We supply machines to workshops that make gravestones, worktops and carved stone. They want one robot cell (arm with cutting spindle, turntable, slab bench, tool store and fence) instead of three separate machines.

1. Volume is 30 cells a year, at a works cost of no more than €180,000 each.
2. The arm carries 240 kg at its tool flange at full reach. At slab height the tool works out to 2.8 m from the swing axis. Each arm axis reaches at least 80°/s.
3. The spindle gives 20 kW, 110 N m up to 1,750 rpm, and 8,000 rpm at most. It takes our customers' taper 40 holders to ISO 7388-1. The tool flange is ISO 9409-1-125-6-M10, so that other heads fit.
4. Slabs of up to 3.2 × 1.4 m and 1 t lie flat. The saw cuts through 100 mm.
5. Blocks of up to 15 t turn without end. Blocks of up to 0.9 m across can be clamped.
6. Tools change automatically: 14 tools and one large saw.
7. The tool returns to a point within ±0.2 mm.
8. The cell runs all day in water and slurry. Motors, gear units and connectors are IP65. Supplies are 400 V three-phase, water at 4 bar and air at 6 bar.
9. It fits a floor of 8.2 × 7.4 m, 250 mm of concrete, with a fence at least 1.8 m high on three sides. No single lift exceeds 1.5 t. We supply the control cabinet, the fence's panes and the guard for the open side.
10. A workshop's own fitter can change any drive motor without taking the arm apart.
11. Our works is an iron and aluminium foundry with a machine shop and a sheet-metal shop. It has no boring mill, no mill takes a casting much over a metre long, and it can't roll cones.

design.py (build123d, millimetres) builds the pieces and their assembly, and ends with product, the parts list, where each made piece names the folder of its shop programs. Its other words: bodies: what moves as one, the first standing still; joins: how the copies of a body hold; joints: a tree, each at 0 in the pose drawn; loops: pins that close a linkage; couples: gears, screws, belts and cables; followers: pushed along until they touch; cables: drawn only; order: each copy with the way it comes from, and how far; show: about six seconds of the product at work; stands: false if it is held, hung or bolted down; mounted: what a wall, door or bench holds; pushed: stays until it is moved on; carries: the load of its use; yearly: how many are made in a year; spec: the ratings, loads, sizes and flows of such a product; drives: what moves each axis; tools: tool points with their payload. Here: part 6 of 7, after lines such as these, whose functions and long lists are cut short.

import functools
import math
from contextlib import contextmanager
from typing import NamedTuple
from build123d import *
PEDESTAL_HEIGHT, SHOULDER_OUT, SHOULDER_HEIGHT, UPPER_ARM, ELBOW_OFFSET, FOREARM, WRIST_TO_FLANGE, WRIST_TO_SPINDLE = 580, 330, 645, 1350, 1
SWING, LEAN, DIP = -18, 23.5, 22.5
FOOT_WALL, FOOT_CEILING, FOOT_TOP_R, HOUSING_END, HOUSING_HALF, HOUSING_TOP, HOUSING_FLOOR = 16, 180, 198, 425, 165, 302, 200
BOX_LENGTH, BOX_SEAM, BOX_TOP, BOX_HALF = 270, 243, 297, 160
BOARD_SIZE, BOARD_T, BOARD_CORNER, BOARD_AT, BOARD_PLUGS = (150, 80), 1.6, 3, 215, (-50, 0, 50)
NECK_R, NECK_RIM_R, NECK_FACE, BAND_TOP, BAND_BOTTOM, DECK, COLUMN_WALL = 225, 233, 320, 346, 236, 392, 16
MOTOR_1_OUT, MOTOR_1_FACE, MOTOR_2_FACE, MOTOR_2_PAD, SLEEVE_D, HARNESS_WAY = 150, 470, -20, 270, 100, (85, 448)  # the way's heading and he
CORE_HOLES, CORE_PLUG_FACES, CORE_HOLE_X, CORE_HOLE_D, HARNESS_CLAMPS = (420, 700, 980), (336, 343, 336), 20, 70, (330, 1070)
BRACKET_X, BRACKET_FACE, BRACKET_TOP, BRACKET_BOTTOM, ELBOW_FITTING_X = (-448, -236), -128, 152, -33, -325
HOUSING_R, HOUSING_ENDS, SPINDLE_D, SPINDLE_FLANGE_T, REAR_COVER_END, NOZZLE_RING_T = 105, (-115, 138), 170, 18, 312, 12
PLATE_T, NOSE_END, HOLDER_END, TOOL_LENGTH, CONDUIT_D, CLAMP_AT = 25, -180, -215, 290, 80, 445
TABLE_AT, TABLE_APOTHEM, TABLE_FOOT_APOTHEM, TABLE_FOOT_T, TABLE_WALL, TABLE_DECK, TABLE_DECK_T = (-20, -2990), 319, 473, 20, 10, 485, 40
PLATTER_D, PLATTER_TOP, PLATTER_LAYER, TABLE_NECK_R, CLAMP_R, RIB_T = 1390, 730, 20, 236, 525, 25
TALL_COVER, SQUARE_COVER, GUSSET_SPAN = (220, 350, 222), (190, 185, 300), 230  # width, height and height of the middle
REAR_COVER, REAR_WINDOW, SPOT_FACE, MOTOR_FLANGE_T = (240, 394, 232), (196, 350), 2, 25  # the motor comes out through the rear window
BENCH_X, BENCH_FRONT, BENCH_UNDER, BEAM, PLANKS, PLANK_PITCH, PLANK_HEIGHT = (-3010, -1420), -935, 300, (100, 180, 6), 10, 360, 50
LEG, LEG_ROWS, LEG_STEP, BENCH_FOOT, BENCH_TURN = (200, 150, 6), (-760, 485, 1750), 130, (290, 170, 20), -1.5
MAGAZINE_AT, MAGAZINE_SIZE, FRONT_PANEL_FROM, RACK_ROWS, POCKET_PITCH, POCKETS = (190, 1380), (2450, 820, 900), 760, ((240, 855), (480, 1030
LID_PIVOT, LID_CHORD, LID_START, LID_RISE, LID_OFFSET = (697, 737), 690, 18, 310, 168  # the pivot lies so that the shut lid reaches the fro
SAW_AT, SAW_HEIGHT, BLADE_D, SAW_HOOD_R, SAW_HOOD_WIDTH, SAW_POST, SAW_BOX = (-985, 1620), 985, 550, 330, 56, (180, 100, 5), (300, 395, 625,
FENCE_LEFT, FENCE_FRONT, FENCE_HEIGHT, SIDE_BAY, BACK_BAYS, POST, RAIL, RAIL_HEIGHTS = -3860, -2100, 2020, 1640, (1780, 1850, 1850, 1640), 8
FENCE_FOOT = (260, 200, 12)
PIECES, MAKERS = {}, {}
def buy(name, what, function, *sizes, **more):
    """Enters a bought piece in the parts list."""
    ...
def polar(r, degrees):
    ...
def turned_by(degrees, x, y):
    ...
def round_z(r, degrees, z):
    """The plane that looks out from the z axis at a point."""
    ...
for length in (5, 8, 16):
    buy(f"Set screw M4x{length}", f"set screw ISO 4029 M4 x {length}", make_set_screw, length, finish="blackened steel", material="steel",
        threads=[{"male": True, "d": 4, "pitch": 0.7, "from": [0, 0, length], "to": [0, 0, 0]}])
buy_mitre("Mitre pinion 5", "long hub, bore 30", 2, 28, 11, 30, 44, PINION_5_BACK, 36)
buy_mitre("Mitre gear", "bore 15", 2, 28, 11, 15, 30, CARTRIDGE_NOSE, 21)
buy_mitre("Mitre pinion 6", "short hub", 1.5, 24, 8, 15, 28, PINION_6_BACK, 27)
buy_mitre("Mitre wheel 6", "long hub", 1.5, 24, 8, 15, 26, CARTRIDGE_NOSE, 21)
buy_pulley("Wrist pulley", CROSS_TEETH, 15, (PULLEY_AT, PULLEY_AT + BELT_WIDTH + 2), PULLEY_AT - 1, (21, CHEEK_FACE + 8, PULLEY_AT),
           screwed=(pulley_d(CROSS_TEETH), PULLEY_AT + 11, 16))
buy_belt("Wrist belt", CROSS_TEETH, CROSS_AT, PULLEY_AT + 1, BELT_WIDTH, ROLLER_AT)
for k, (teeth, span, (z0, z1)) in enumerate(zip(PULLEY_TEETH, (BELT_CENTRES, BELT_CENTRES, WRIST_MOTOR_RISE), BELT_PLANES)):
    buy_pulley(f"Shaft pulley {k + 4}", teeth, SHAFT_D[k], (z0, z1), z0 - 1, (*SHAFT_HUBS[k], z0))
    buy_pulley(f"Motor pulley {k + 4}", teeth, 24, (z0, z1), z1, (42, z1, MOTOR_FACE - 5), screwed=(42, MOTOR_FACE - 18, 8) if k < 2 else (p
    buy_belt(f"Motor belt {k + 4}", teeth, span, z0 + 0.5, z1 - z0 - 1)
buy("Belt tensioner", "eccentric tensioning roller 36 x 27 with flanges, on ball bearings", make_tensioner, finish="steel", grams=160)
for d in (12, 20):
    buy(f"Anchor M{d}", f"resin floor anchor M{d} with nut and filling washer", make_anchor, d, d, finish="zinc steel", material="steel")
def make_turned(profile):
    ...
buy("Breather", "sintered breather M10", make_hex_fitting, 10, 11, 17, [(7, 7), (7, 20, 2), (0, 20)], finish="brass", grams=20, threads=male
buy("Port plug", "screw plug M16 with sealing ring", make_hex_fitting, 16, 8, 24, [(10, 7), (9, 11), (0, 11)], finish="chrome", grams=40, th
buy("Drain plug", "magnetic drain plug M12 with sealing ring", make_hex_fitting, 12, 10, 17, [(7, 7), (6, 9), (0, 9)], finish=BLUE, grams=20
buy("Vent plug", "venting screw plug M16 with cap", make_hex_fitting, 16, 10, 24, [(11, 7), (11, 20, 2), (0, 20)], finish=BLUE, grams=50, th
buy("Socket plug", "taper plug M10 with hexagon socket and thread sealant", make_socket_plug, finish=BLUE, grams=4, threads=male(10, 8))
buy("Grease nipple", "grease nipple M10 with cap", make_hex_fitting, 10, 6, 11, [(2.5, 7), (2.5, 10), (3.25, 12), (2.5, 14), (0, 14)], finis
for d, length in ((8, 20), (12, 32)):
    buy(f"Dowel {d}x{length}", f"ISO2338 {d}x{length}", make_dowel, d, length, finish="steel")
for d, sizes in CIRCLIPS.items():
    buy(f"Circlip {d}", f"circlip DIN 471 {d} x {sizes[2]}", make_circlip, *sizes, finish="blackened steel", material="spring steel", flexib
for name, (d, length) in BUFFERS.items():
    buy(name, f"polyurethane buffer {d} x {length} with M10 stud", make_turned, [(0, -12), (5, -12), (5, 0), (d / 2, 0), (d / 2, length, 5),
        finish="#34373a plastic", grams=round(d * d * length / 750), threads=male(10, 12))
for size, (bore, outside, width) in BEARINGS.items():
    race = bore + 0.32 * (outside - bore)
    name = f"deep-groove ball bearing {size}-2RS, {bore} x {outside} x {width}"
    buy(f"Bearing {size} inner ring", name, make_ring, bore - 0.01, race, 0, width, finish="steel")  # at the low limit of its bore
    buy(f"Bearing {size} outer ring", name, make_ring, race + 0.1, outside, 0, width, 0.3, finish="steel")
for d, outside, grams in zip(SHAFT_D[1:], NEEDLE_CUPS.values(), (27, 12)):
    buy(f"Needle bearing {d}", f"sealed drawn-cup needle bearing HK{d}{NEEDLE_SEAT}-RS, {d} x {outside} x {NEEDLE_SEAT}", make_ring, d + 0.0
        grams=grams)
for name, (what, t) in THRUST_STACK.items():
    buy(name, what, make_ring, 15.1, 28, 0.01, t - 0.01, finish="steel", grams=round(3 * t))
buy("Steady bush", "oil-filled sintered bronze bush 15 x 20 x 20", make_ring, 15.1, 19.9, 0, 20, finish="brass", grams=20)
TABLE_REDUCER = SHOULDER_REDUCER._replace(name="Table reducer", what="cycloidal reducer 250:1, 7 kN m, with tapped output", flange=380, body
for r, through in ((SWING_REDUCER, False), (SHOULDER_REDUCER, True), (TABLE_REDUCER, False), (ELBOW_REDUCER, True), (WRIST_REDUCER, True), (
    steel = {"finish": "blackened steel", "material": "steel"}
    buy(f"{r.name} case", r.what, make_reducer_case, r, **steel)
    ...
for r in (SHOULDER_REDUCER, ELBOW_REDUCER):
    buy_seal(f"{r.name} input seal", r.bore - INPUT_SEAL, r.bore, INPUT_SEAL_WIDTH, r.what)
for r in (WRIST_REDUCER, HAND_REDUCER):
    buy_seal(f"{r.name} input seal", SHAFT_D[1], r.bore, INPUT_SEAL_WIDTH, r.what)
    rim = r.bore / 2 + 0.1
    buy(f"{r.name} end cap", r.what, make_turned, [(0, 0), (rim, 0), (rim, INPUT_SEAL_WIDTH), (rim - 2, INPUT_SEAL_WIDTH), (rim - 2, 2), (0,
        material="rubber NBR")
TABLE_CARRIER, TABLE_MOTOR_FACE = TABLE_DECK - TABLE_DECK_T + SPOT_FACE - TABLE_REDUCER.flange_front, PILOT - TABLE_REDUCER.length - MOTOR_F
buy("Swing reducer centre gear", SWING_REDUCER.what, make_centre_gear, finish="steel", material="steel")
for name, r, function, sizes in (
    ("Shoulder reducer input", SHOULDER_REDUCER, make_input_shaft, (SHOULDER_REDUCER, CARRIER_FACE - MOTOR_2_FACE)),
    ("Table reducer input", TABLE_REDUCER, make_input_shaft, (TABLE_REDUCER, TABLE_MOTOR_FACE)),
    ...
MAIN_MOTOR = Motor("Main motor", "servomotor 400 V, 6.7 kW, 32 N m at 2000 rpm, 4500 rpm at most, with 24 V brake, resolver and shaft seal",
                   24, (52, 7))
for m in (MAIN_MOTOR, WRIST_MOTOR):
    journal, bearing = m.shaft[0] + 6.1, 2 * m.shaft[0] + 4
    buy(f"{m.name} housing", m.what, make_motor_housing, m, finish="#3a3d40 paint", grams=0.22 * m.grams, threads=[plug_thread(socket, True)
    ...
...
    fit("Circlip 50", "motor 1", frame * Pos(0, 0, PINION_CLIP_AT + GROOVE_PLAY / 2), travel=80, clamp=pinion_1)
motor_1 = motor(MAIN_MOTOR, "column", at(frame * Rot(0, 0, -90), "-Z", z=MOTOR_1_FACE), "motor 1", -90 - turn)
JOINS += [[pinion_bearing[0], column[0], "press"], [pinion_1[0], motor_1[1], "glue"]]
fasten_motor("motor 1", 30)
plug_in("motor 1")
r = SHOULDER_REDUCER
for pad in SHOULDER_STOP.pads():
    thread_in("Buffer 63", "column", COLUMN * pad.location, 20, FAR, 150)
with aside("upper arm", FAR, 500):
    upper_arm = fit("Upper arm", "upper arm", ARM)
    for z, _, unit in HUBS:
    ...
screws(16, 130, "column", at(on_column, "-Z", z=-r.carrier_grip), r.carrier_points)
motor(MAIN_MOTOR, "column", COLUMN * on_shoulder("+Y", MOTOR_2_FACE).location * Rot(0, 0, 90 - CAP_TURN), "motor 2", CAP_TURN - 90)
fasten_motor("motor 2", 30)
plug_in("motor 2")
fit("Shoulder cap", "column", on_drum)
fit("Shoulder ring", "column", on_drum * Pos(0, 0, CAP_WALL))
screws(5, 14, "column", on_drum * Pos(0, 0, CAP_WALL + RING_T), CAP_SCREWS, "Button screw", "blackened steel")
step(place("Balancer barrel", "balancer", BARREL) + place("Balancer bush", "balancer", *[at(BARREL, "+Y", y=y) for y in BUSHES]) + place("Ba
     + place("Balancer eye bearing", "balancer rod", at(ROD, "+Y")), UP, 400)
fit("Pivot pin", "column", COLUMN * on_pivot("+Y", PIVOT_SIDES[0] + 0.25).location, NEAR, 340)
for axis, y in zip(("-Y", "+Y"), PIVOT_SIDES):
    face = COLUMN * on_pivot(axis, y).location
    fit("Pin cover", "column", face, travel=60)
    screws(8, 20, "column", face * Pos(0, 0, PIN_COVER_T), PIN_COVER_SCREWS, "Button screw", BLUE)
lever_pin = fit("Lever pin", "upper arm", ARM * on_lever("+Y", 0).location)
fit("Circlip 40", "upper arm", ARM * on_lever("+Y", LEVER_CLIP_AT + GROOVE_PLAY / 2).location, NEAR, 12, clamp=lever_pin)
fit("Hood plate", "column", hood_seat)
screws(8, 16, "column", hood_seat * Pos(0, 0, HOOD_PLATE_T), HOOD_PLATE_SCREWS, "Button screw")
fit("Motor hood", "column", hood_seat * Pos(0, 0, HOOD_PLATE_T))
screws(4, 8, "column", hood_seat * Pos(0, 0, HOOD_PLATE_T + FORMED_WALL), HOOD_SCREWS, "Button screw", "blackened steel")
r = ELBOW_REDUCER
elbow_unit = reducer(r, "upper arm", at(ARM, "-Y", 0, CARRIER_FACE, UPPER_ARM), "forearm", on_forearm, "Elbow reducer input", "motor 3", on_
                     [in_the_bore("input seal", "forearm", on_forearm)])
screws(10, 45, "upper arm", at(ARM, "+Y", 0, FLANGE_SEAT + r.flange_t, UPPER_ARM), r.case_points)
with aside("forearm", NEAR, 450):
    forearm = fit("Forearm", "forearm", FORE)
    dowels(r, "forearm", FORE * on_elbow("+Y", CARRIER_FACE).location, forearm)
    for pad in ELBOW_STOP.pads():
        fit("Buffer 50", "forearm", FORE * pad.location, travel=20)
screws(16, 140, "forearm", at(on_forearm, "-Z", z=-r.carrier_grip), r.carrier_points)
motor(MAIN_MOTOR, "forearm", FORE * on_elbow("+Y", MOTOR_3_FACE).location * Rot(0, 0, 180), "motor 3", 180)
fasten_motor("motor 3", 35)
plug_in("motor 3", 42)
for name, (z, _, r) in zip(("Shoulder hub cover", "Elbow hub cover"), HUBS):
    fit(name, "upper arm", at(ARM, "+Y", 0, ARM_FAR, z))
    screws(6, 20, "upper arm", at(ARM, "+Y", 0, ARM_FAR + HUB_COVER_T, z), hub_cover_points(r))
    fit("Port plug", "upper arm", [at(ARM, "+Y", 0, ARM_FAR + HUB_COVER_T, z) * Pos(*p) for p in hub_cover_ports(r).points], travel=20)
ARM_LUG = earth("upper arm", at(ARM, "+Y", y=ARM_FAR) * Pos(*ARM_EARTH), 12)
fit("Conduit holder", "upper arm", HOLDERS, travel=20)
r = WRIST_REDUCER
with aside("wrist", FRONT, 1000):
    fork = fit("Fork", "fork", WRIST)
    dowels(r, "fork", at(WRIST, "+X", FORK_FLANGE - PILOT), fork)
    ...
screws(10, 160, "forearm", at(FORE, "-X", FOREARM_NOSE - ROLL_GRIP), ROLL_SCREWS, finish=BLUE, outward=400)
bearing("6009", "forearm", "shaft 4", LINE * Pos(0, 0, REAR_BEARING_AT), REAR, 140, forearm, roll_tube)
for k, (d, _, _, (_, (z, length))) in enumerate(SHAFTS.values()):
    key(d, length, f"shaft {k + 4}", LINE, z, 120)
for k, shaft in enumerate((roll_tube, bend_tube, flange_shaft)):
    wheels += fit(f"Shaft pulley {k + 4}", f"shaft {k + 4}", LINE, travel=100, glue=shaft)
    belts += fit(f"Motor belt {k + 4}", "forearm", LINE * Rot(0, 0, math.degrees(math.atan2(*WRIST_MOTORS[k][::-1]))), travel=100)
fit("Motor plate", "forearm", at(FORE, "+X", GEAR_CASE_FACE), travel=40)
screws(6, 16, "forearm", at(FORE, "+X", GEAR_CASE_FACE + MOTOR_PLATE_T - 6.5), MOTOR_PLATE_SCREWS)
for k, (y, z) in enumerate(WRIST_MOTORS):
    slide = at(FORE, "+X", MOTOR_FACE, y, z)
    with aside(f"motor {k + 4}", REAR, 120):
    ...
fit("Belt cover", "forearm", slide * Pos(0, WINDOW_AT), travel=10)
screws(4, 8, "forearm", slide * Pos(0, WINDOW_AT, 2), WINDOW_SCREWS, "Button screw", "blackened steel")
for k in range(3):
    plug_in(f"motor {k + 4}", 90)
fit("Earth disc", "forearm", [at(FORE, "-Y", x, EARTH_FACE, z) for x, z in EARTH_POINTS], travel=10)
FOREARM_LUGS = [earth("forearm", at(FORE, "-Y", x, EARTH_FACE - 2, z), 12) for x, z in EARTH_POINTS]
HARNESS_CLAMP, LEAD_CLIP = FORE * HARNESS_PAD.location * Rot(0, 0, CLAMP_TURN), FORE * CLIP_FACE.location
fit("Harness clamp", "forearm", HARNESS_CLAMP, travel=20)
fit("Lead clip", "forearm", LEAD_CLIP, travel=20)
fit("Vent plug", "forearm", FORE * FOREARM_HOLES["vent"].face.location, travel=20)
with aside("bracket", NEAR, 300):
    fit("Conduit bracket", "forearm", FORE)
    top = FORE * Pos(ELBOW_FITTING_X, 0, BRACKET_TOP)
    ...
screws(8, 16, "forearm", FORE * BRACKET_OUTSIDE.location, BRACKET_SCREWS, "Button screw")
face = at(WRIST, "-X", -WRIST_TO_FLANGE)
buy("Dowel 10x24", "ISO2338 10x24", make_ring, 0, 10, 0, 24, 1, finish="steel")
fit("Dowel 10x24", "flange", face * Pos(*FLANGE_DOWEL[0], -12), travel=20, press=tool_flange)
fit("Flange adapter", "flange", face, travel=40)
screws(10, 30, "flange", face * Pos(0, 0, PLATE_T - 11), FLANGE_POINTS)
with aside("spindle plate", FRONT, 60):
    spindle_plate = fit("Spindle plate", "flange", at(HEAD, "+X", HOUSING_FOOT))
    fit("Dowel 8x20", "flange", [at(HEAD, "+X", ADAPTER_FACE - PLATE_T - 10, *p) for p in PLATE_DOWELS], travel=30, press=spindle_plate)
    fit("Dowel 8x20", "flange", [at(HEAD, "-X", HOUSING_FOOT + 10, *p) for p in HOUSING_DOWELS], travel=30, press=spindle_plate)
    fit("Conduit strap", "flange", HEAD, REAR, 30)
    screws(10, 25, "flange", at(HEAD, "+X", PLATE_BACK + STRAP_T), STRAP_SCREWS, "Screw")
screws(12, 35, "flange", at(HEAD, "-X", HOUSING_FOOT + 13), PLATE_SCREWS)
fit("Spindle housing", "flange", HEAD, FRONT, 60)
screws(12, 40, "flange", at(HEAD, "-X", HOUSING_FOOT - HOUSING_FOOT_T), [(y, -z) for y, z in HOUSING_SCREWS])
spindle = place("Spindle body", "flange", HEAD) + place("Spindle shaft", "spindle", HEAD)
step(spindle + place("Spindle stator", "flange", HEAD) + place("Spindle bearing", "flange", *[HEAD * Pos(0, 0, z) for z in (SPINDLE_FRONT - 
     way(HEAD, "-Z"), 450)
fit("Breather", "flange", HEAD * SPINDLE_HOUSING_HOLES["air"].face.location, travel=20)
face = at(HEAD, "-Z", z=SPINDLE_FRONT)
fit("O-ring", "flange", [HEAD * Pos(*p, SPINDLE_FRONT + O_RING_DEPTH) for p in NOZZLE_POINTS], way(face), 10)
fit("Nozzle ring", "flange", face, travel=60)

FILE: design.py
screws(8, 45, "flange", face * Pos(0, 0, NOZZLE_RING_T), SPINDLE_SCREWS)
fit("Water nozzle", "flange", [face * Pos(x, y, NOZZLE_RING_T) * Rot(0, 0, math.degrees(math.atan2(y, x))) for x, y in NOZZLE_POINTS], travel=20)
with aside("stop block", way(face), 60):
    fit("Stop block", "flange", HEAD)
    fit("Hose fitting 16", "flange", HEAD * BLOCK_PORT.location, travel=20)
screws(8, 70, "flange", at(HEAD, "-Z", z=BLOCK_FACE), BLOCK_SCREWS)
for name, port in (("Hose fitting 8", RELEASE_AT), ("Hose fitting 8", SEAL_AIR_AT), *(("Hose fitting 16", port) for port in (WATER_AT, SAW_WATER_AT, SAW_OUTLET)),
                   ("Spindle plug", POWER_AT)):
    fit(name, "flange", HEAD * port.location, travel=20)
with aside("spindle cover", way(HEAD), 400):
    cover = fit("Spindle cover", "flange", HEAD)
    cover_end = fit("Spindle cover end", "flange", HEAD, weld=cover)
    fit("Conduit grommet", "flange", HEAD * Pos(CONDUIT_OFFSET, 0, REAR_COVER_END - COVER_END_T), travel=30, snap=cover_end)
    for port in PORTS:
        fit("Port plug", "flange", HEAD * port.location, travel=20)
screws(8, 25, "flange", HEAD * Pos(0, 0, REAR_COVER_END), SPINDLE_POSTS)
fit("Flush coupling", "flange", HEAD * Pos(*INLET_AT, REAR_COVER_END), travel=30)
fit("Conduit clamp", "flange", HEAD, FRONT, 40)
screws(8, 20, "flange", at(HEAD, "+X", CLAMP_BACK + STRAP_T), CLAMP_SCREWS)
fit("Clamp liner", "flange", HEAD * Pos(CONDUIT_OFFSET, 0, CLAMP_AT), FRONT, 60)
fit("Clamp cap", "flange", HEAD, FRONT, 60)
screws(6, 55, "flange", at(HEAD, "-X"), [(y, -z) for y, z in CAP_SCREWS_AT])
gauge = HEAD * Pos(0, 0, NOSE_END)
tool = step(place("Tool holder", "spindle", gauge) + place("Diamond wheel", "spindle", gauge), way(HEAD, "-Z"), 110)
JOINS.append([tool[0], spindle[1], "press"])

# Connection housing
on_housing = FOOT * CONNECTOR_FACE.location
with aside("connector plate", [1, 0, 0], 80):
    connector_plate = fit("Connector plate", "ground", on_housing)
    fit("Window gasket", "ground", on_housing * Pos(0, 0, CONNECTOR_PLATE_T), travel=20, glue=connector_plate)
    fit("Standoff", "ground", [at(on_housing, "-Z", *p) for p in BOARD_POINTS], travel=10)
    fit("Resolver board", "ground", at(on_housing, "-Z", 0, BOARD_AT, -STANDOFF), travel=20)
    screws(3, 8, "ground", at(on_housing, "-Z", 0, BOARD_AT, -STANDOFF - BOARD_T), BOARD_HOLES)
    sockets(on_housing, CONNECTOR_PLATE_T, [FEEDBACK_WAY])
    frame = on_housing * Pos(*POWER_WAY, CONNECTOR_PLATE_T)
    step(place("Power socket", "ground", frame) + place("Power plug", "ground", frame), [1, 0, 0], 40)
    screws(4, 10, "ground", on_housing * Pos(0, 0, CONNECTOR_PLATE_T + POWER_FLANGE_T), POWER_SCREWS)
    FOOT_LUG = earth("ground", on_housing * Pos(*EARTH_STUD, CONNECTOR_PLATE_T), 12)
    fit("Nut M6", "ground", at(on_housing, "-Z", *EARTH_STUD), travel=15)
BOX = FOOT * Pos(HOUSING_END + CONNECTOR_PLATE_T + BOX_SPACER[1], 0, 0)
service_box = step(place("Service box", "ground", BOX) + place("Terminal block", "ground", BOX) + place("Box gasket", "ground", BOX), [1, 0, 0], 130)[:1]
screws(8, 20, "ground", at(BOX, "+X", BOX_WALL), CONNECTOR_SCREWS, "Button screw")
STEPS[-1][-1]["travel"] = BOX_LENGTH + 30
fit("Breather", "ground", BOX * BOX_DRAIN.face.location, travel=20)
fit("Blanking plug", "ground", [at(BOX, "+X", BOX_LENGTH, *p) for p in BOX_ACCESS], travel=20, snap=service_box)
BOX_LUGS = [earth("ground", BOX * BOX_EARTHS[0].location * Rot(0, 0, 90), 8)]
with aside("box lid", UP, 80):
    box_lid = fit("Service box lid", "ground", BOX)
    BOX_LUGS += [earth("ground", BOX * BOX_EARTHS[1].location * Rot(0, 0, 90), 8)]
screws(6, 60, "ground", BOX * Pos(0, 0, BOX_TOP - 8), BOX_LID_SCREWS)
buy("Cable gland", "snap-in cable entry with strain relief, 36 hole", make_turned,
    [(16, -8), (17.5, -8), (18.4, -BOX_WALL - 0.1), (17.9, -BOX_WALL - 0.1), (17.9, 0), (22, 0), (22, 10), (17, 16), (12.5, 16), (12.5, 4), (16, 4)], finish="black plastic",
    material="PA6", grams=30)
fit("Cable gland", "ground", at(BOX, "+X", BOX_LENGTH, *BOX_GLAND), travel=20, snap=service_box)
BOX_ELBOW = BOX * Pos(*BOX_FITTING, BOX_TOP)
fit("Conduit elbow", "ground", BOX_ELBOW, travel=20, snap=box_lid)

# Rotary table; the base and the platter are MAG-welded
TABLE = Pos(*TABLE_AT) * Rot(0, 0, 22.5)
r = TABLE_REDUCER
with aside("table", UP, 100):
    table_foot = fit("Table foot", "ground", TABLE)
    walls = fit("Table rear wall", "ground", TABLE, weld=table_foot)
    walls += fit("Table wall", "ground", TABLE * Rot(0, 0, 180), travel=500, weld=table_foot + walls)
    deck = fit("Table deck", "ground", TABLE * Pos(0, 0, TABLE_DECK - TABLE_DECK_T), weld=walls)
    for a in GUSSETED:
        fit("Table gusset", "ground", [at(TABLE * Rot(0, 0, a), "-Y", TABLE_APOTHEM, y + 7.5, TABLE_FOOT_T) for y in (-GUSSET_SPAN / 2, GUSSET_SPAN / 2)],
            way(TABLE * Rot(0, 0, a), "+X"), 60, weld=table_foot + [walls[90 < a < 270]])
    frame = TABLE * Pos(0, 0, SLEW_SEAT)
    step(place("Table bearing outer ring", "ground", frame) + place("Table bearing inner ring", "platter", frame) + place("Table bearing seal", "platter", frame), UP, 150)
    screws(12, 55, "ground", frame * Pos(0, 0, SLEW_OUTER_T - 13), SLEW_OUTER)
    frame = TABLE * Pos(0, 0, TABLE_CARRIER)
    table_unit = reducer(r, "ground", frame, "platter", frame, "Table reducer input", "motor 7", frame, DOWN, 600)
    under = frame * Pos(0, 0, TABLE_MOTOR_FACE)
    fit("Table motor flange", "ground", under, DOWN, 450)
    screws(12, 70, "ground", at(under, "-Z"), r.case_points)
    fit("Port plug", "ground", [at(under, "-Z", *p) for p in TABLE_OIL_PORTS], travel=20)
    fit("Flex plate", "platter", frame, travel=20)
    screws(16, 30, "platter", frame * Pos(0, 0, FLEX_T), r.carrier_points)
    with aside("platter", UP, 100):
        hub = fit("Platter hub", "platter", TABLE * Pos(0, 0, HUB_UNDER))
        neck = TABLE * Pos(0, 0, TABLE_DECK + NECK_GAP) * Rot(0, 0, NECK_SEAM)
        skirt = fit("Table neck", "platter", neck, DOWN, 120, weld=hub)
        fit("Neck rim", "platter", neck, DOWN, 20, weld=skirt)
        ribs = fit("Platter rib", "platter", [at(TABLE * Rot(0, 0, 45 * k), "-Y", 0, RIB_T / 2, RIB_FOOT) for k in range(8)], UP, weld=hub)
        base = fit("Platter base", "platter", TABLE * Pos(0, 0, RIB_TOP), weld=ribs)
        fit("Platter top", "platter", TABLE * Pos(0, 0, PLATTER_TOP - PLATTER_LAYER), weld=base)
        hatch = neck * Rot(0, 0, HATCH_FROM) * Pos(0, 0, HATCH_UNDER)
        fit("Neck hatch", "platter", hatch, way(hatch * Rot(0, 0, HATCH[0] / 2), "+X"), 30)
        for a, z in HATCH_SCREWS:
            screws(4, 6, "platter", hatch * round_z(TABLE_NECK_R + HATCH_T, a, z).location, [(0, 0)], "Button screw")
    drive_in("Vent plug", "platter", TABLE * Pos(0, 0, RIB_FOOT) * Rot(0, 0, SLOTS[0]), TABLE_VENT.points, 20, 800)
    screws(16, 65, "platter", TABLE * Pos(0, 0, RIB_FOOT), SLEW_INNER, outward=600)
    motor(MAIN_MOTOR, "ground", under, "motor 7")
    STEPS[-1][-1] = {"put": STEPS[-1][-1]["put"], "path": [[0, 0, -64], [500 * v for v in way(TABLE, "+X")]]}
    fasten_motor("motor 7", 30)
    plug_in("motor 7")
    for half, covers in zip((0, 180), TABLE_WALLS.values()):
        for name, a, z, _, points in covers:
            face = TABLE * wall_face(half + a, z).location
            if half or a:
                fit(name, "ground", face, travel=150)
            else:
                with aside("socket cover", way(face), 170):
                    fit(name, "ground", face)
                    sockets(face, TABLE_COVER_T, TABLE_SOCKETS)
            screws(6, 12, "ground", face * Pos(0, 0, TABLE_COVER_T), points, "Button screw")
anchor(20, table_foot, TABLE * Pos(0, 0, TABLE_FOOT_T), TABLE_ANCHORS, 600)
screws(16, 55, "ground", TABLE * Pos(0, 0, 55), TABLE_LEVELLERS, "Bolt", outward=600)
for a in SLOTS:
    frame = TABLE * Rot(0, 0, a) * Pos(CLAMP_R, 0, PLATTER_TOP)
    fit("Block clamp", "platter", frame, travel=20)
    screws(16, 60, "platter", frame * Pos(0, 0, 20), [(CLAMP_BOLT, 0)], "Bolt")
    screws(16, 40, "platter", at(frame, "+X", 32), CLAMP_BODY_HOLES[0].points, "Bolt")
    fit("Clamp jaw", "platter", at(frame, "+X", -23, 0, 40), UP, 100)
    screws(8, 40, "platter", at(frame, "+X", 18), CLAMP_BODY_HOLES[1].points)

# Bench; MAG-welded
left, right = BENCH_X
BENCH = Pos(left, BENCH_FRONT) * Rot(0, 0, BENCH_TURN) * Pos(-left, -BENCH_FRONT)
middle = BENCH_UNDER + BEAM[1] / 2
along_y = lambda x, y, z: BENCH * Pos(x, y, z) * Plane((0, 0, 0), (-1, 0, 0), (0, 1, 0)).location
sides = fit("Bench side beam", "ground", [along_y(x, BENCH_FRONT + BEAM[0], middle) for x in (left + BEAM[0] / 2, right - BEAM[0] / 2)], UP)
fit("Bench cross beam", "ground", [at(BENCH, "+X", left + BEAM[0], y, middle) for y in LEG_ROWS[1:]], UP, weld=sides)
for y in (BENCH_FRONT + BEAM[0] / 2, BENCH_FRONT + BENCH_LENGTH - BEAM[0] / 2):
    beam = fit("Bench end beam", "ground", at(BENCH, "+X", left + 5, y, middle), UP, weld=sides)
    fit("Beam cap", "ground", [at(BENCH, "+X", x, y, middle) for x in (left, right - 5)], UP, weld=beam)
for y in LEG_ROWS:
    for k, frame in enumerate((BENCH * Pos(left - LEG_STEP + LEG[0] / 2, y, 0), BENCH * Pos(right - LEG[0] / 2, y, 0) * Rot(0, 0, 180))):
        with aside(f"leg {y} {k}", way(frame, "-X"), 300):
            shoe = fit("Bench foot", "ground", frame)
            leg = fit("Bench leg", "ground", frame * Pos(0, 0, BENCH_FOOT[2]), weld=shoe)
            cap = fit("Leg cap", "ground", frame * Pos(0, 0, BENCH_UNDER - LEG_CAP_T), weld=leg)
        JOINS.append([cap[0], sides[k], "weld"])
        anchor(20, shoe, frame * Pos(0, 0, BENCH_FOOT[2]), BENCH_ANCHOR)
        if k == 0:
            fit("Leg gusset", "ground", [at(BENCH, "-Y", left, y + dy + 6, BENCH_UNDER) for dy in (-60, 60)], way(BENCH, "-X"), 150, weld=cap + sides[:1])
            fit("Levelling screw", "ground", frame * Pos(*BENCH_JACK[0], JACK_LENGTH), travel=JACK_LENGTH + 10)
planks = [at(BENCH, "+X", left, BENCH_FRONT + PLANK_PITCH * (k + 0.5), BENCH_TOP) for k in range(PLANKS)]
fit("Bench plank", "ground", planks, UP, 40)
screws(6, 12, "ground", BENCH, [(left - z, BENCH_FRONT + PLANK_PITCH * (k + 0.5) + y, BENCH_TOP + 6) for k in range(PLANKS) for y, z in PLANK_POINTS], "Button screw",
       "blackened steel")
STEPS[-1][-1]["travel"] = 70

# Tool magazine; TIG-welded
MAGAZINE = Pos(*MAGAZINE_AT)
feet = fit("Magazine foot", "ground", [MAGAZINE * Pos(x, y, 0) * Rot(0, 0, 180 * (y > 100)) for y in (10, MAG_DEPTH - 10) for x in (90, MAG_LENGTH - 90)])
ends = fit("Magazine end", "ground", at(MAGAZINE, "+X"), UP, weld=feet[::2]) + fit("Magazine end", "ground", at(MAGAZINE, "+X", MAG_LENGTH - END_T), UP, weld=feet[1::2])
sills = fit("Magazine sill", "ground", [at(MAGAZINE, "+X", END_T, y, MAG_FOOT_T + 30) for y in (30, MAG_DEPTH - 30)], UP, 1100, weld=ends)
RACKS = [(y + FORK_REACH, z - FORK_T - RACK[1] / 2) for y, z in RACK_ROWS]
fit("Tool rack", "ground", [at(MAGAZINE, "+X", END_T, y, z) for y, z in RACKS], UP, 400, weld=ends)
posts = fit("Magazine post", "ground", [MAGAZINE * Pos(x, MAG_POST[1] / 2, MAG_SILL_TOP) for x in POST_X], [0, -1, 0], 100, weld=sills[:1])
fit("Magazine rear post", "ground", [MAGAZINE * Pos(x, MAG_DEPTH - MAG_POST[1] / 2, MAG_SILL_TOP) for x in POST_X[::3]], [0, 1, 0], 100, weld=sills[1:])
for x, post, outside in zip(POST_X[::3], posts[::3], (at(MAGAZINE, "-X"), at(MAGAZINE, "+X", MAG_LENGTH))):
    for (y, z), holder in zip(TIES, (sills[0], post)):
        tie = fit("Magazine tie", "ground", at(MAGAZINE, "+Y", x, y, z), weld=[holder])
        STEPS[-1][-1] = {"put": tie, "path": [[60 * v for v in way(outside, "-Z")], [0, 0, 60], [0, -MAG_DEPTH, 0]]}
    screws(5, 10, "ground", outside, [(y, z if x > MAG_LENGTH / 2 else -z) for y, z in END_SCREWS], "Button screw")
fit("Magazine back", "ground", MAGAZINE, [0, 1, 0], 200, weld=sills[1:])
LID = at(MAGAZINE, "+X", 0, *LID_PIVOT)

LID_ENDS = (("Lid bearing", at(LID, "-Z", z=END_T)), ("Lid actuator", LID * Pos(0, 0, MAG_LENGTH - END_T)))
for name, frame in LID_ENDS:
    lid_drive = place(f"{name} case", "ground", frame) + place(f"{name} hub", "lid", frame)
    STEPS[-1].append({"put": lid_drive, "path": [[70 * v for v in way(frame, "-Z")], [0, 0, -150], [0, -MAG_DEPTH, 0]]})
    screws(8, 16, "ground", frame * Pos(0, 0, END_T), LID_UNIT_SCREWS, "Button screw")
LID_PLUG = LID_ENDS[1][1] * LID_SOCKET.location
fit("Plug", "ground", LID_PLUG, travel=16)
with aside("magazine front", [0, -1, 0], 100):
    front = fit("Magazine front", "ground", at(MAGAZINE, "-Y"))
    fit("Magazine rib", "ground", [MAGAZINE * Pos(FRONT_PANEL_FROM, -PANEL_T, z) for z in PANEL_RIBS], [0, -1, 0], 100, weld=front)
screws(5, 10, "ground", at(MAGAZINE, "-Y", y=-PANEL_T), FRONT_SCREWS, "Button screw")
for shoe, frame in zip(feet, PLACES["Magazine foot"]):
    anchor(12, [shoe], frame * Pos(0, 0, MAG_FOOT_T), MAG_ANCHORS)
    screws(12, 30, "ground", frame * Pos(0, 0, 30), MAG_LEVELLER, "Bolt")
fit("Tool fork", "ground", [MAGAZINE * Pos(x, y, z - FORK_T) * Rot(0, 0, 180) for y, z in RACK_ROWS for x in POCKET_X], travel=20)
screws(5, 14, "ground", MAGAZINE, [(x + dx, y + FORK_REACH, z) for y, z in RACK_ROWS for x in POCKET_X for dx in (-25, 25)], "Button screw")
for row, pockets in enumerate(((0, 3, 4, 6, 7), (1, 3, 5, 6, 7))):
    for k in pockets:
        frame = MAGAZINE * Pos(POCKET_X[k], RACK_ROWS[row][0], RACK_ROWS[row][1] - FORK_T + TONGUE_T / 2 - GROOVE_AT) * Rot(0, 0, 90)
        holder, cutter, way_in = ("Tool holder", "Diamond wheel", 70) if row or k else ("Disc holder", "Cutting disc", 420)
        parked = step(place(holder, "ground", frame) + place(cutter, "ground", frame), [0, -1, 0], way_in)
        JOINS.append([parked[0], f"Tool fork-{row * POCKETS + k + 1}", "snap"])
with aside("lid", [0, 1, 0], 200):
    lid_shell = fit("Lid shell", "lid", LID * Pos(*LID_CENTRE, -LID_GAP) * Rot(0, 0, 0.5 - LID_ANGLE / 2))
    lid_ends = fit("Lid end", "lid", LID * Pos(0, 0, -LID_GAP - END_T), [-1, 0, 0], 20,
                   weld=lid_shell) + fit("Lid end", "lid", LID * Pos(0, 0, MAG_LENGTH + LID_GAP), travel=20, weld=lid_shell)
    fit("Lid edge", "lid", [LID * Pos(LID_OFFSET + 20, LID_START + along, -LID_GAP) for along in (30, LID_CHORD - 30)], [0, -1, 0], 60, weld=lid_ends)
for _, frame in LID_ENDS:
    screws(8, 16, "lid", frame * Pos(0, 0, 2 * END_T + LID_GAP), LID_SCREWS, "Button screw")

# Saw station
SAW = at(CELL, "-Y", *SAW_AT, SAW_HEIGHT)
BEAM_AT = SAW * Pos(0, SAW_BEAM_TOP - SAW_BEAM[1] / 2, CRADLE_AT - SAW_BEAM[0] / 2)
SAW_BOX_AT = Pos(SAW_AT[0] - 105, SAW_AT[1] - CRADLE_AT + SAW_BEAM[0] + SAW_BOX_T / 2, 0)
frame = SAW_BOX_AT * Pos(SAW_POST[0] / 2, -POST_AT, 0)
shoe = fit("Post foot", "ground", frame)
anchor(12, shoe, frame * Pos(0, 0, FENCE_FOOT[2]), POST_ANCHORS)
post = fit("Saw post", "ground", frame * Pos(0, 0, FENCE_FOOT[2]), weld=shoe)
box = fit("Saw box", "ground", SAW_BOX_AT, weld=post)
fit("Saw box side", "ground", [at(SAW_BOX_AT, "+X", x) for x in (-4, BOX_W)], UP, weld=box)
prop = fit("Saw prop", "ground", SAW_BOX_AT * Pos(105, -58, BOX_Z0 + SAW_BOX_T / 2), weld=box)
beam = fit("Saw beam", "ground", at(CELL, "+X", *point(BEAM_AT, -SAW_BEAM_LENGTH / 2)), UP, weld=prop + box)
rests = fit("Hood rest", "ground", SAW * Pos(0, 0, CRADLE_AT - SAW_BEAM[0] - REST_T), [0, 1, 0], 50, weld=beam)
rest_arm = fit("Rest arm", "ground", SAW * Pos(0, REST_ARM_AT, FAR_REST_FACE), [0, 1, 0], 50, weld=post)
rests += fit("Far hood rest", "ground", SAW * Pos(0, 0, FAR_REST_FACE - REST_T), [0, 1, 0], 50, weld=rest_arm)
cradle = fit("Saw cradle", "ground", SAW * Pos(0, 0, CRADLE_AT), travel=50)
screws(8, 16, "ground", SAW * Pos(0, 0, CRADLE_AT + FORK_T), CRADLE_SCREWS, "Button screw")
with aside("saw", UP, 80):
    rim = fit("Saw hood rim", "ground", SAW * Pos(0, 0, HOOD_SIDE_T - HOOD_HALF))
    hood = fit("Saw hood side", "ground", SAW * Pos(0, 0, HOOD_HALF - HOOD_SIDE_T), weld=rim)
    hood += fit("Saw hood side", "ground", SAW * Pos(0, 0, -HOOD_HALF), way(SAW, "-Z"), weld=rim)
    frame = at(SAW, "+X", HOOD_TAIL, FLAP_BAR[0] / 2 - HOOD_DROP)
    fit("Flap bar", "ground", frame, travel=20, weld=hood)
    fit("Splash guard", "ground", frame * Pos(0, 0, FLAP_BAR[1]), travel=20)
    fit("Flap strip", "ground", frame * Pos(0, 0, FLAP_BAR[1] + FLAP_T), travel=20)
    screws(5, 12, "ground", frame * Pos(0, 0, FLAP_BAR[1] + FLAP_T + FLAP_STRIP_T), FLAP_SCREWS, "Button screw")
    fit("Saw blade", "ground", SAW, DOWN, 450)
    arbor = step(place("Saw arbor", "ground", SAW * Rot(0, 0, -90)) + place("Arbor housing", "ground", SAW)
                 + place("Torque pin seal", "ground", SAW * Pos(TORQUE_R, 0, PIN_GROOVE[1] + (PIN_GROOVE[2] + PIN_O_RING[1]) / 2)), way(SAW), 60)
    screws(5, 30, "ground", SAW * Pos(0, 0, ARBOR_FLANGE), ARBOR_SCREWS)
    STEPS[-1][-1]["travel"] = 80
    fit("Spray fork", "ground", SAW, way(SAW, "-X"), 150)
    screws(5, 12, "ground", SAW * Pos(0, 0, HOOD_HALF + SPRAY_TAB_T), SPRAY_SCREW)
    fit("Blade flange", "ground", SAW, way(SAW, "-Z"), 40)
    screws(20, 35, "ground", at(SAW, "-Z", z=-16), [(0, 0)], "Bolt")
JOINS += [[part, rest, "rests"] for part, rest in zip(arbor[:1] + hood, cradle + rests)]

# Fence; posts and frames are MAG-welded, and screwed to each other
FENCE_BACK, FENCE_RIGHT = FENCE_FRONT + 3 * SIDE_BAY, FENCE_LEFT + sum(BACK_BAYS)
POSTS = [(FENCE_LEFT, FENCE_FRONT + k * SIDE_BAY) for k in range(3)] + [(FENCE_LEFT + sum(BACK_BAYS[:k]), FENCE_BACK)
                                                                        for k in range(5)] + [(FENCE_RIGHT, FENCE_FRONT + k * SIDE_BAY) for k in (2, 1, 0)]
for x, y in POSTS:
    shoe = fit("Post foot", "ground", Pos(x, y, 0))
    anchor(12, shoe, Pos(x, y, FENCE_FOOT[2]), POST_ANCHORS)
    post = fit("Fence post", "ground", Pos(x, y, FENCE_FOOT[2]), weld=shoe)
    fit("Post gusset", "ground", [at(Pos(x, y, 0) * Rot(0, 0, a), "-Y", POST / 2, 4, FENCE_FOOT[2]) for a in range(0, 360, 90)], UP, 2100, weld=shoe + post)


def stile(frame):
    return frame * Pos((POST + RAIL) / 2, 0, STILE_FROM)


def stile_screws(frame):
    screws(6, 10, "ground", at(frame, "+X", POST / 2 + RAIL_WALL), [(0, z) for z in STILE_SCREWS], "Button screw")
    STEPS[-1][-1]["travel"] = RAIL + 15


for k, (a, b) in enumerate(zip(POSTS, POSTS[1:])):
    heading, bay = math.degrees(math.atan2(b[1] - a[1], b[0] - a[0])), round(math.dist(a, b))
    start, end = Pos(*a) * Rot(0, 0, heading), Pos(*b) * Rot(0, 0, heading + 180)
    with aside(f"bay {k + 1}", UP, 2000):
        stiles = fit("Fence stile", "ground", [stile(start), stile(end)])
        rails = fit(f"Fence rail {bay}", "ground", [at(start, "+X", POST / 2 + RAIL, 0, z) for z in RAIL_HEIGHTS], way(start, "+Y"), 60, weld=stiles)
        for corner, frame, side in ((a, start, -1), (b, end, 1)):
            if corner in ((FENCE_LEFT, FENCE_BACK), (FENCE_RIGHT, FENCE_BACK)):
                fit("Brace lug", "ground", frame * Pos(BRACE_AT, side * BRACE_IN, FENCE_HEIGHT - 8), travel=20, weld=rails[-1:])
    stile_screws(start)
    stile_screws(end)
for heading in (0, 180):
    jamb = Pos(*POSTS[0]) * Rot(0, 0, heading)
    fit("Fence stile", "ground", stile(jamb), way(jamb, "+X"), 50)
    stile_screws(jamb)
for x, side in ((FENCE_LEFT, 1), (FENCE_RIGHT, -1)):
    frame = Pos(x + side * (BRACE_AT + BRACE_IN) / 2, FENCE_BACK - (BRACE_AT + BRACE_IN) / 2, FENCE_HEIGHT) * Rot(0, 0, 45 * side)
    fit("Corner brace", "ground", frame, travel=20)
    screws(8, 16, "ground", frame * Pos(0, 0, 8), [(-BRACE_SPAN / 2, 0), (BRACE_SPAN / 2, 0)], "Button screw")

def copies(name):
    piece = MAKERS[name]()
    return [location * piece for location in PLACES[name]]


# ---------------------------------------------------------------- cables

def leg(body, frame, *points):
    """Corners of a cable's route that go with one body."""
    return [(body, Vector(point(frame, *p))) for p in points]


def cable(d, *legs, finish="black rubber"):
    """A cable along a route whose corners are rounded as widely as its straights allow."""
    route = [corner for corners_ in legs for corner in corners_]
    runs = [b[1] - a[1] for a, b in zip(route, route[1:])]
    turns = [0, *(math.tan(math.radians(a.get_angle(b)) / 2) + 0.001 for a, b in zip(runs, runs[1:])), 0]
    radii = [run.length / (a + b or 1) for run, a, b in zip(runs, turns, turns[1:])]
    through = [(*route[0], runs[0])]
    for k, (body, corner) in enumerate(route[1:-1]):
        reach = min(radii[k], radii[k + 1]) * turns[k + 1]
        through += [(body, corner + run.normalized() * side * reach, run) for run, side in ((runs[k], -1), (runs[k + 1], 1))]
    through = [p for k, p in enumerate(through) if k == 0 or min((p[1] - q[1]).length for q in (through[k - 1], route[-1])) > d / 4] + [(*route[-1], runs[-1])]
    return {"d": d, "finish": finish, "through": [[body, [round(v, 1) for v in p], [round(v, 3) for v in run.normalized()]] for body, p, run in through]}


def from_plug(rotor_body, k, straight):
    return leg(*OUTLETS[rotor_body][k], (0, 0, PLUG_LENGTH), (0, 0, PLUG_LENGTH + straight))


def down_the_sleeve(along, beside, top, *home):
    """From the column through the hollow axis 1, beside the harness, to the connection housing."""
    x, y = turned_by(HARNESS_WAY[0], along, beside)
    return leg("column", COLUMN, (x, y, top), (x, y, DECK)) + leg("ground", FOOT * Rot(0, 0, SWING), (x, y, FOOT_CEILING), (x, y, 95)) + leg("ground", FOOT, *home)


def along_the_arm(eye, start, end):
    return leg("upper arm", ARM, *[(CLAMP_X + eye[0], CLAMP_Y + eye[1], z) for z in (start, HARNESS_CLAMPS[0] - 20, HARNESS_CLAMPS[1] + 20, end)])


def in_conduit(d, source, onward, **more):
    """From a source through the elbow on the service box and the arm's conduit, and then onward."""
    # All that a conduit holds is drawn on its middle line
    start = cable(d, source, leg("ground", BOX_ELBOW, (0, 0, ELBOW_RISE), (0, 70, ELBOW_RISE)), **more)
    return {**start, "through": start["through"][:-1] + ARM_CONDUIT["through"][1:-1] + onward}


def to_spindle(port, length):
    """Along the head's conduit, and out of its end to a plug or fitting."""
    return HEAD_CONDUIT["through"][1:-1] + [["flange", point(HEAD * port.location, z=length), way(HEAD, "-Z")]]


def hose(name, onward):
    """From the floor's trench, outside the service box, into the side of the conduit's elbow."""
    d, up, beside, finish = HOSES[name]
    (x, y), lane = turned_by(HOSE_HEADING, 125 + up, beside), turned_by(HOSE_HEADING, up, beside)[1]
    low, floor = 50 + lane - BOX_TOP, -PEDESTAL_HEIGHT - BOX_TOP
    entry = BOX_ELBOW * round_z(0, HOSE_HEADING, ELBOW_RISE).location
    outside = leg("ground", BOX_ELBOW, (x, 490 + lane, floor), (x, 490 + lane, low), (x, y, low), (x, y, ELBOW_RISE + up))
    return in_conduit(d, outside + leg("ground", entry, (up, -beside, 70), (up, -beside, 40)), onward, finish=finish)


def at_valve_box(x, length=0):
    """From the swivel down through the bracket to the back of the valve box."""
    return leg("forearm", FORE, (ELBOW_FITTING_X + 0.6 * x, -12, 132), *[(VALVE_BOX_AT[0] + x, y, VALVE_BOX_AT[1] + 36) for y in (-82, BRACKET_FACE - BRACKET_T + length)])


SOCKET_BACK, BOARD_FRONT = HOUSING_END - 14, HOUSING_END - STANDOFF - 12
SWIVEL = FORE * Pos(ELBOW_FITTING_X, 0, BRACKET_TOP + RISER_HEIGHT + ELBOW_RISE)
HARNESS_RISE, EARTH_WIRE = polar(-24, HARNESS_WAY[0]), "#9bb53a plastic"
INTO_SWIVEL = leg("forearm", SWIVEL, (0, 20, 0), (0, -5, -5))
RELEASE_HOSE = cable(8, at_valve_box(VALVE_PORTS[0][0], FITTING_LENGTHS[8])[::-1], leg("forearm", SWIVEL, (-8, 0, 0), (-40, 0, 0)), finish=HOSES["release"][3])
FROM_TERMINALS = leg("ground", BOX, (sum(TERMINALS) / 2, BOX_GLAND[0] - 45, BOX_GLAND[1]), (*BOX_FITTING, BOX_GLAND[1]))
to_harness = lambda dx, dz: leg("forearm", HARNESS_CLAMP, *[(dx, CLAMP_LENGTH / 2 + out, CLAMP_EYE - dz) for out in (40, 0)])
# The spindle's conduit runs from the service box over the shoulder and along the arm to the swivel, then in a loop to the spindle; its corrugations are left off
ARM_CONDUIT = cable(CONDUIT_D, leg("ground", BOX_ELBOW, (0, 30, ELBOW_RISE), (0, 70, ELBOW_RISE), (0, 200, ELBOW_RISE), (36, 195, 640)),
                    leg("column", COLUMN, (594, 346, 1177), (300, 440, 965), (40, 450, 850)),
                    along_the_arm(HOLDER_CONDUIT, 40, UPPER_ARM + 150), leg("forearm", SWIVEL, (0, 400, -60), (0, 90, 0), (0, 30, 0)))
HEAD_CONDUIT = cable(CONDUIT_D, leg("forearm", SWIVEL, (-30, 0, 0), (-90, 0, 0), (-300, 0, 0)), leg("forearm", FORE, (-950, 0, 252), (-1235, -30, 245)),
                     leg("flange", HEAD, (120, -225, 645), (CONDUIT_OFFSET - 32, 10, 775), (CONDUIT_OFFSET, 0, CLAMP_AT + 40), (CONDUIT_OFFSET, 0, REAR_COVER_END - COVER_END_T - 3)))
CABLES = [
    ARM_CONDUIT,
    HEAD_CONDUIT,
    # The harness for axes 3 to 6 hangs in a loop in the pedestal, which takes the swing's twist, and leaves the sleeve in one wide bend
    cable(HARNESS_D, leg("ground", FOOT, (SOCKET_BACK, *POWER_WAY), (230, *POWER_WAY), (230, POWER_WAY[0], -380)), leg("ground", FOOT * Rot(0, 0, SWING), (*HARNESS_RISE, -380)),
          leg("column", COLUMN, (*HARNESS_RISE, HARNESS_WAY[1] - 3 * HARNESS_D), *[(*polar(r, HARNESS_WAY[0]), HARNESS_WAY[1]) for r in (-24, 240, 410)],
              (478, 305, HARNESS_WAY[1]), (478, 305, 690), (495, 305, 1085), (240, 345, 835), (60, 362, 735)),
          along_the_arm(HOLDER_HARNESS, 130, 1215), leg("forearm", FORE, (-240, 300, -195), (-430, 170, -90)),
          leg("forearm", HARNESS_CLAMP, *[(0, y, CLAMP_EYE) for y in (-120, -CLAMP_LENGTH / 2, CLAMP_LENGTH / 2)])),
]
for k, d in enumerate((14, 8)):  # power with brake, and resolver
    home = (((200, -90, 95), (330, -90, POWER_WAY[1]), (SOCKET_BACK, -90, POWER_WAY[1])),
            ((310, BOARD_PLUGS[0], 150), (330, BOARD_PLUGS[0], BOARD_AT), (BOARD_FRONT, BOARD_PLUGS[0], BOARD_AT)))[k]
    CABLES += [
        cable(d, from_plug("motor 1", k, 52), leg("column", COLUMN, (305, -60 + 12 * k, 545 + 14 * k), (200, -101, 530 + 14 * k), (50, -104, 520 + 14 * k)),
              down_the_sleeve(2 - 24 * k, 6 * k - 35, 480, *home)),
        cable(d, from_plug("motor 2", k, 48), leg("column", COLUMN, (-130, -90, 500 + 16 * k)), down_the_sleeve(2 - 24 * k, 35 - 6 * k, 475, *home)),
        cable(d, from_plug("motor 3", k, 70), leg("forearm", FORE, (-200, -190, -200 + 14 * k)), to_harness(0, -10 * k)),
        cable(d, from_plug("motor 7", k, 58), leg("ground", TABLE, (130, -140 + 20 * k, 110),
                                                  *[(x, TABLE_SOCKETS[k][0], REAR_COVER[2] + TABLE_SOCKETS[k][1]) for x in (210, TABLE_APOTHEM - 15)])),
    ]
    for n in range(3):
        (lead, high), lane, back = CLIP_ROWS[k], CLIP_LANES[n], 11 * k
        CABLES.append(cable(lead, from_plug(f"motor {n + 4}", k, 40 + 22 * (n == 2) + 44 * (n == 1)), leg("forearm", FORE, (190, -186, -22 - 5 * n)),
                            leg("forearm", LEAD_CLIP, *[(x, high, lane) for x in (90, 12, -12, -85 - back)], (-120 - back, -134, lane - 14)), to_harness(10 - 10 * n, 10 * k)))
CABLES += [
    cable(12, leg("ground", FOOT, (BOARD_FRONT, BOARD_PLUGS[2], BOARD_AT), (345, BOARD_PLUGS[2], BOARD_AT), (345, *FEEDBACK_WAY), (SOCKET_BACK, *FEEDBACK_WAY))),
    cable(12, leg("ground", FOOT, (BOARD_FRONT, BOARD_PLUGS[1], BOARD_AT), (335, BOARD_PLUGS[1], BOARD_AT), (335, -15, POWER_WAY[1] + 6), (SOCKET_BACK, -15, POWER_WAY[1] + 6))),
    cable(25, leg("ground", BOX, (BOX_LENGTH + 240, BOX_GLAND[0], -10), (BOX_LENGTH + 200, *BOX_GLAND), (BOX_LENGTH + 20, *BOX_GLAND), (TERMINALS[1], *BOX_GLAND))),
    cable(30, leg("ground", BOX, (sum(TERMINALS) / 2, BOX_GLAND[0] - 45, POWER_WAY[1]), (sum(TERMINALS) / 2, *POWER_WAY), (POWER_PLUG_TOP - BOX_SPACER[1], *POWER_WAY))),
    cable(14, leg("ground", BOX, (TERMINALS[0], *BOX_GLAND), (150, *BOX_GLAND), (70, *FEEDBACK_WAY), (20 - BOX_SPACER[1], *FEEDBACK_WAY))),
    in_conduit(SPINDLE_CABLE_D, FROM_TERMINALS, to_spindle(POWER_AT, 32)),
    in_conduit(8, FROM_TERMINALS, cable(8, INTO_SWIVEL, at_valve_box(0, VALVE_PLUG))["through"]),
    *(hose(name, to_spindle(port, FITTING_LENGTHS[HOSES[name][0]])) for name, port in (("wheel", WATER_AT), ("saw", SAW_WATER_AT), ("seal", SEAL_AIR_AT))),
    hose("release", cable(8, INTO_SWIVEL, at_valve_box(VALVE_PORTS[1][0], FITTING_LENGTHS[8]))["through"]),
    {**RELEASE_HOSE, "through": RELEASE_HOSE["through"] + to_spindle(RELEASE_AT, FITTING_LENGTHS[8])},
    # The saw's water: from the spindle's flange to the stop block, and from the arbor's housing to the spray fork
    cable(16, leg("flange", HEAD * SAW_OUTLET.location, (0, 0, FITTING_LENGTHS[16]), (0, 0, BLOCK_PORT.origin.X - SAW_OUTLET.origin.X)),
          leg("flange", HEAD * BLOCK_PORT.location, (0, 0, FITTING_LENGTHS[16])), finish="blue plastic"),
    cable(18, leg("ground", SAW, (-66, *SPRAY_AT), (SPRAY_X[1], *SPRAY_AT))),
    cable(10, leg("ground", LID_PLUG, (0, 0, PLUG_LENGTH), (0, 0, 90), (-120, 0, 260), (-120, 0, LID_PIVOT[1] - LID_UNIT / 2))),
    cable(5, leg("ground", BOX, (TERMINALS[0], *BOX_GLAND), (120, EARTH_STUD[0], 84)), leg("ground", FOOT_LUG, (0, -44, LUG_MOUTH[2]), LUG_MOUTH), finish=EARTH_WIRE),
    *(cable(5, leg("ground", lug, LUG_MOUTH, (0, -45, LUG_MOUTH[2])), leg("ground", BOX, (160, 0, BOX_GLAND[1]), (TERMINALS[0], 25, BOX_GLAND[1])), finish=EARTH_WIRE)
      for lug in BOX_LUGS),
    *(cable(5, leg("forearm", lug, LUG_MOUTH, (0, -45, LUG_MOUTH[2])), leg("forearm", FORE, (-215, -150, -125)), to_harness(0, 6), finish=EARTH_WIRE) for lug in FOREARM_LUGS),
    cable(5, leg("upper arm", ARM_LUG, LUG_MOUTH, (0, -60, LUG_MOUTH[2])),
          leg("upper arm", ARM, (60, CLAMP_Y, 240), (-30, CLAMP_Y + 4, 240), (CLAMP_X + HOLDER_HARNESS[0], CLAMP_Y + HOLDER_HARNESS[1] - 12, 280)), finish=EARTH_WIRE),
]


if __name__ == "__main__":
    assembly = Compound(children=[
        *copies("Floor flange"),  # Floor flange
        *copies("Pedestal cone"),  # Pedestal cone
        *copies("Pedestal top"),  # Pedestal top
        *copies("Anchor M20"),  # Anchor M20
        *copies("Bolt M20x50"),  # Bolt M20x50
        *copies("Dowel 20x45"),  # Dowel 20x45
        *copies("Diamond pin"),  # Diamond pin
        *copies("Column"),  # Column
        *copies("Cable sleeve"),  # Cable sleeve
        *copies("Swing reducer case"),  # Swing reducer case
        *copies("Swing reducer carrier"),  # Swing reducer carrier
        *copies("Swing reducer centre gear"),  # Swing reducer centre gear
        *copies("Swing reducer main bearing"),  # Swing reducer main bearing
        *copies("Swing reducer lip seal"),  # Swing reducer lip seal
        *copies("Swing reducer disc"),  # Swing reducer disc
        *copies("Swing reducer crank"),  # Swing reducer crank
        *copies("Screw M12x45"),  # Screw M12x45
        *copies("Stop dog"),  # Stop dog
        *copies("Screw M12x70"),  # Screw M12x70
        *copies("Swing band"),  # Swing band
        *copies("Button screw M5x10 black"),  # Button screw M5x10 black
        *copies("Stop ring"),  # Stop ring
        *copies("Stop lug"),  # Stop lug
        *copies("Foot"),  # Foot
        *copies("Shaft seal"),  # Shaft seal
        *copies("Drain plug"),  # Drain plug
        *copies("Bolt M8x16 painted"),  # Bolt M8x16 painted
        *copies("Buffer 50"),  # Buffer 50
        *copies("Screw M16x60"),  # Screw M16x60
        *copies("Bolt M24x65 painted"),  # Bolt M24x65 painted
        *copies("Vent plug"),  # Vent plug
        *copies("Swing pinion"),  # Swing pinion
        *copies("Bearing 6010 outer ring"),  # Bearing 6010 outer ring
        *copies("Bearing 6010 inner ring"),  # Bearing 6010 inner ring
        *copies("Circlip 50"),  # Circlip 50
        *copies("Main motor housing"),  # Main motor housing
        *copies("Main motor rotor"),  # Main motor rotor
        *copies("Main motor stator"),  # Main motor stator
        *copies("Main motor brake"),  # Main motor brake
        *copies("Main motor resolver"),  # Main motor resolver
        *copies("Main motor bearing"),  # Main motor bearing
        *copies("Main motor shaft seal"),  # Main motor shaft seal
        *copies("Screw M12x30"),  # Screw M12x30
        *copies("Plug"),  # Plug
        *copies("Buffer 63"),  # Buffer 63
        *copies("Upper arm"),  # Upper arm
        *copies("Dowel 12x32"),  # Dowel 12x32
        *copies("Dowel 8x20"),  # Dowel 8x20
        *copies("Diamond pin 12x32"),  # Diamond pin 12x32
        *copies("Diamond pin 8x20"),  # Diamond pin 8x20
        *copies("Shoulder reducer case"),  # Shoulder reducer case
        *copies("Shoulder reducer carrier"),  # Shoulder reducer carrier
        *copies("Shoulder reducer input"),  # Shoulder reducer input
        *copies("Shoulder reducer main bearing"),  # Shoulder reducer main bearing
        *copies("Shoulder reducer lip seal"),  # Shoulder reducer lip seal
        *copies("Shoulder reducer disc"),  # Shoulder reducer disc
        *copies("Shoulder reducer crank"),  # Shoulder reducer crank
        *copies("Shoulder reducer input seal"),  # Shoulder reducer input seal
        *copies("Screw M12x50"),  # Screw M12x50
        *copies("Core plug"),  # Core plug
        *copies("Screw M16x130"),  # Screw M16x130
        *copies("Shoulder cap"),  # Shoulder cap
        *copies("Shoulder ring"),  # Shoulder ring
        *copies("Button screw M5x14 black"),  # Button screw M5x14 black
        *copies("Balancer barrel"),  # Balancer barrel
        *copies("Balancer bush"),  # Balancer bush
        *copies("Balancer rod"),  # Balancer rod
        *copies("Balancer eye bearing"),  # Balancer eye bearing
        *copies("Pivot pin"),  # Pivot pin
        *copies("Pin cover"),  # Pin cover
        *copies("Button screw M8x20 painted"),  # Button screw M8x20 painted
        *copies("Lever pin"),  # Lever pin
        *copies("Circlip 40"),  # Circlip 40
        *copies("Hood plate"),  # Hood plate
        *copies("Button screw M8x16"),  # Button screw M8x16
        *copies("Motor hood"),  # Motor hood
        *copies("Button screw M4x8 black"),  # Button screw M4x8 black
        *copies("Elbow reducer case"),  # Elbow reducer case
        *copies("Elbow reducer carrier"),  # Elbow reducer carrier
        *copies("Elbow reducer input"),  # Elbow reducer input
        *copies("Elbow reducer main bearing"),  # Elbow reducer main bearing
        *copies("Elbow reducer lip seal"),  # Elbow reducer lip seal
        *copies("Elbow reducer disc"),  # Elbow reducer disc
        *copies("Elbow reducer crank"),  # Elbow reducer crank
        *copies("Elbow reducer input seal"),  # Elbow reducer input seal
        *copies("Screw M10x45"),  # Screw M10x45
        *copies("Forearm"),  # Forearm
        *copies("Screw M16x140"),  # Screw M16x140
        *copies("Screw M12x35"),  # Screw M12x35
        *copies("Angle plug"),  # Angle plug
        *copies("Shoulder hub cover"),  # Shoulder hub cover
        *copies("Screw M6x20"),  # Screw M6x20
        *copies("Port plug"),  # Port plug
        *copies("Elbow hub cover"),  # Elbow hub cover
        *copies("Earth lug"),  # Earth lug
        *copies("Screw M6x12"),  # Screw M6x12
        *copies("Conduit holder"),  # Conduit holder
        *copies("Fork"),  # Fork
        *copies("Grease nipple"),  # Grease nipple
        *copies("Bend tube"),  # Bend tube
        *copies("Steady bush"),  # Steady bush
        *copies("Needle bearing 15"),  # Needle bearing 15
        *copies("Bearing 6206 outer ring"),  # Bearing 6206 outer ring
        *copies("Bearing 6206 inner ring"),  # Bearing 6206 inner ring
        *copies("Pinion spacer"),  # Pinion spacer
        *copies("Key 6x4x20"),  # Key 6x4x20
        *copies("Mitre pinion 5"),  # Mitre pinion 5
        *copies("Set screw M4x5"),  # Set screw M4x5
        *copies("Flange shaft"),  # Flange shaft
        *copies("Key 5x5x14"),  # Key 5x5x14
        *copies("Mitre pinion 6"),  # Mitre pinion 6
        *copies("Thrust washer"),  # Thrust washer
        *copies("Thrust needle cage"),  # Thrust needle cage
        *copies("Thrust race"),  # Thrust race
        *copies("Bearing sleeve"),  # Bearing sleeve
        *copies("Roll housing"),  # Roll housing
        *copies("Socket plug"),  # Socket plug
        *copies("Guard ring"),  # Guard ring
        *copies("Screw M5x45"),  # Screw M5x45
        *copies("Wrist reducer case"),  # Wrist reducer case
        *copies("Wrist reducer carrier"),  # Wrist reducer carrier
        *copies("Roll reducer input"),  # Roll reducer input
        *copies("Wrist reducer main bearing"),  # Wrist reducer main bearing
        *copies("Wrist reducer lip seal"),  # Wrist reducer lip seal
        *copies("Wrist reducer disc"),  # Wrist reducer disc
        *copies("Wrist reducer crank"),  # Wrist reducer crank
        *copies("Screw M8x30"),  # Screw M8x30
        *copies("Screw M10x70"),  # Screw M10x70
        *copies("Roll tube"),  # Roll tube
        *copies("Needle bearing 30"),  # Needle bearing 30
        *copies("Key 8x5x25"),  # Key 8x5x25
        *copies("Roll cover"),  # Roll cover
        *copies("Roll seal"),  # Roll seal
        *copies("Roll cover O-ring"),  # Roll cover O-ring
        *copies("Hand"),  # Hand
        *copies("Bearing 61912 outer ring"),  # Bearing 61912 outer ring
        *copies("Bearing 61912 inner ring"),  # Bearing 61912 inner ring
        *copies("Flange reducer case"),  # Flange reducer case
        *copies("Flange reducer carrier"),  # Flange reducer carrier
        *copies("Flange reducer input"),  # Flange reducer input
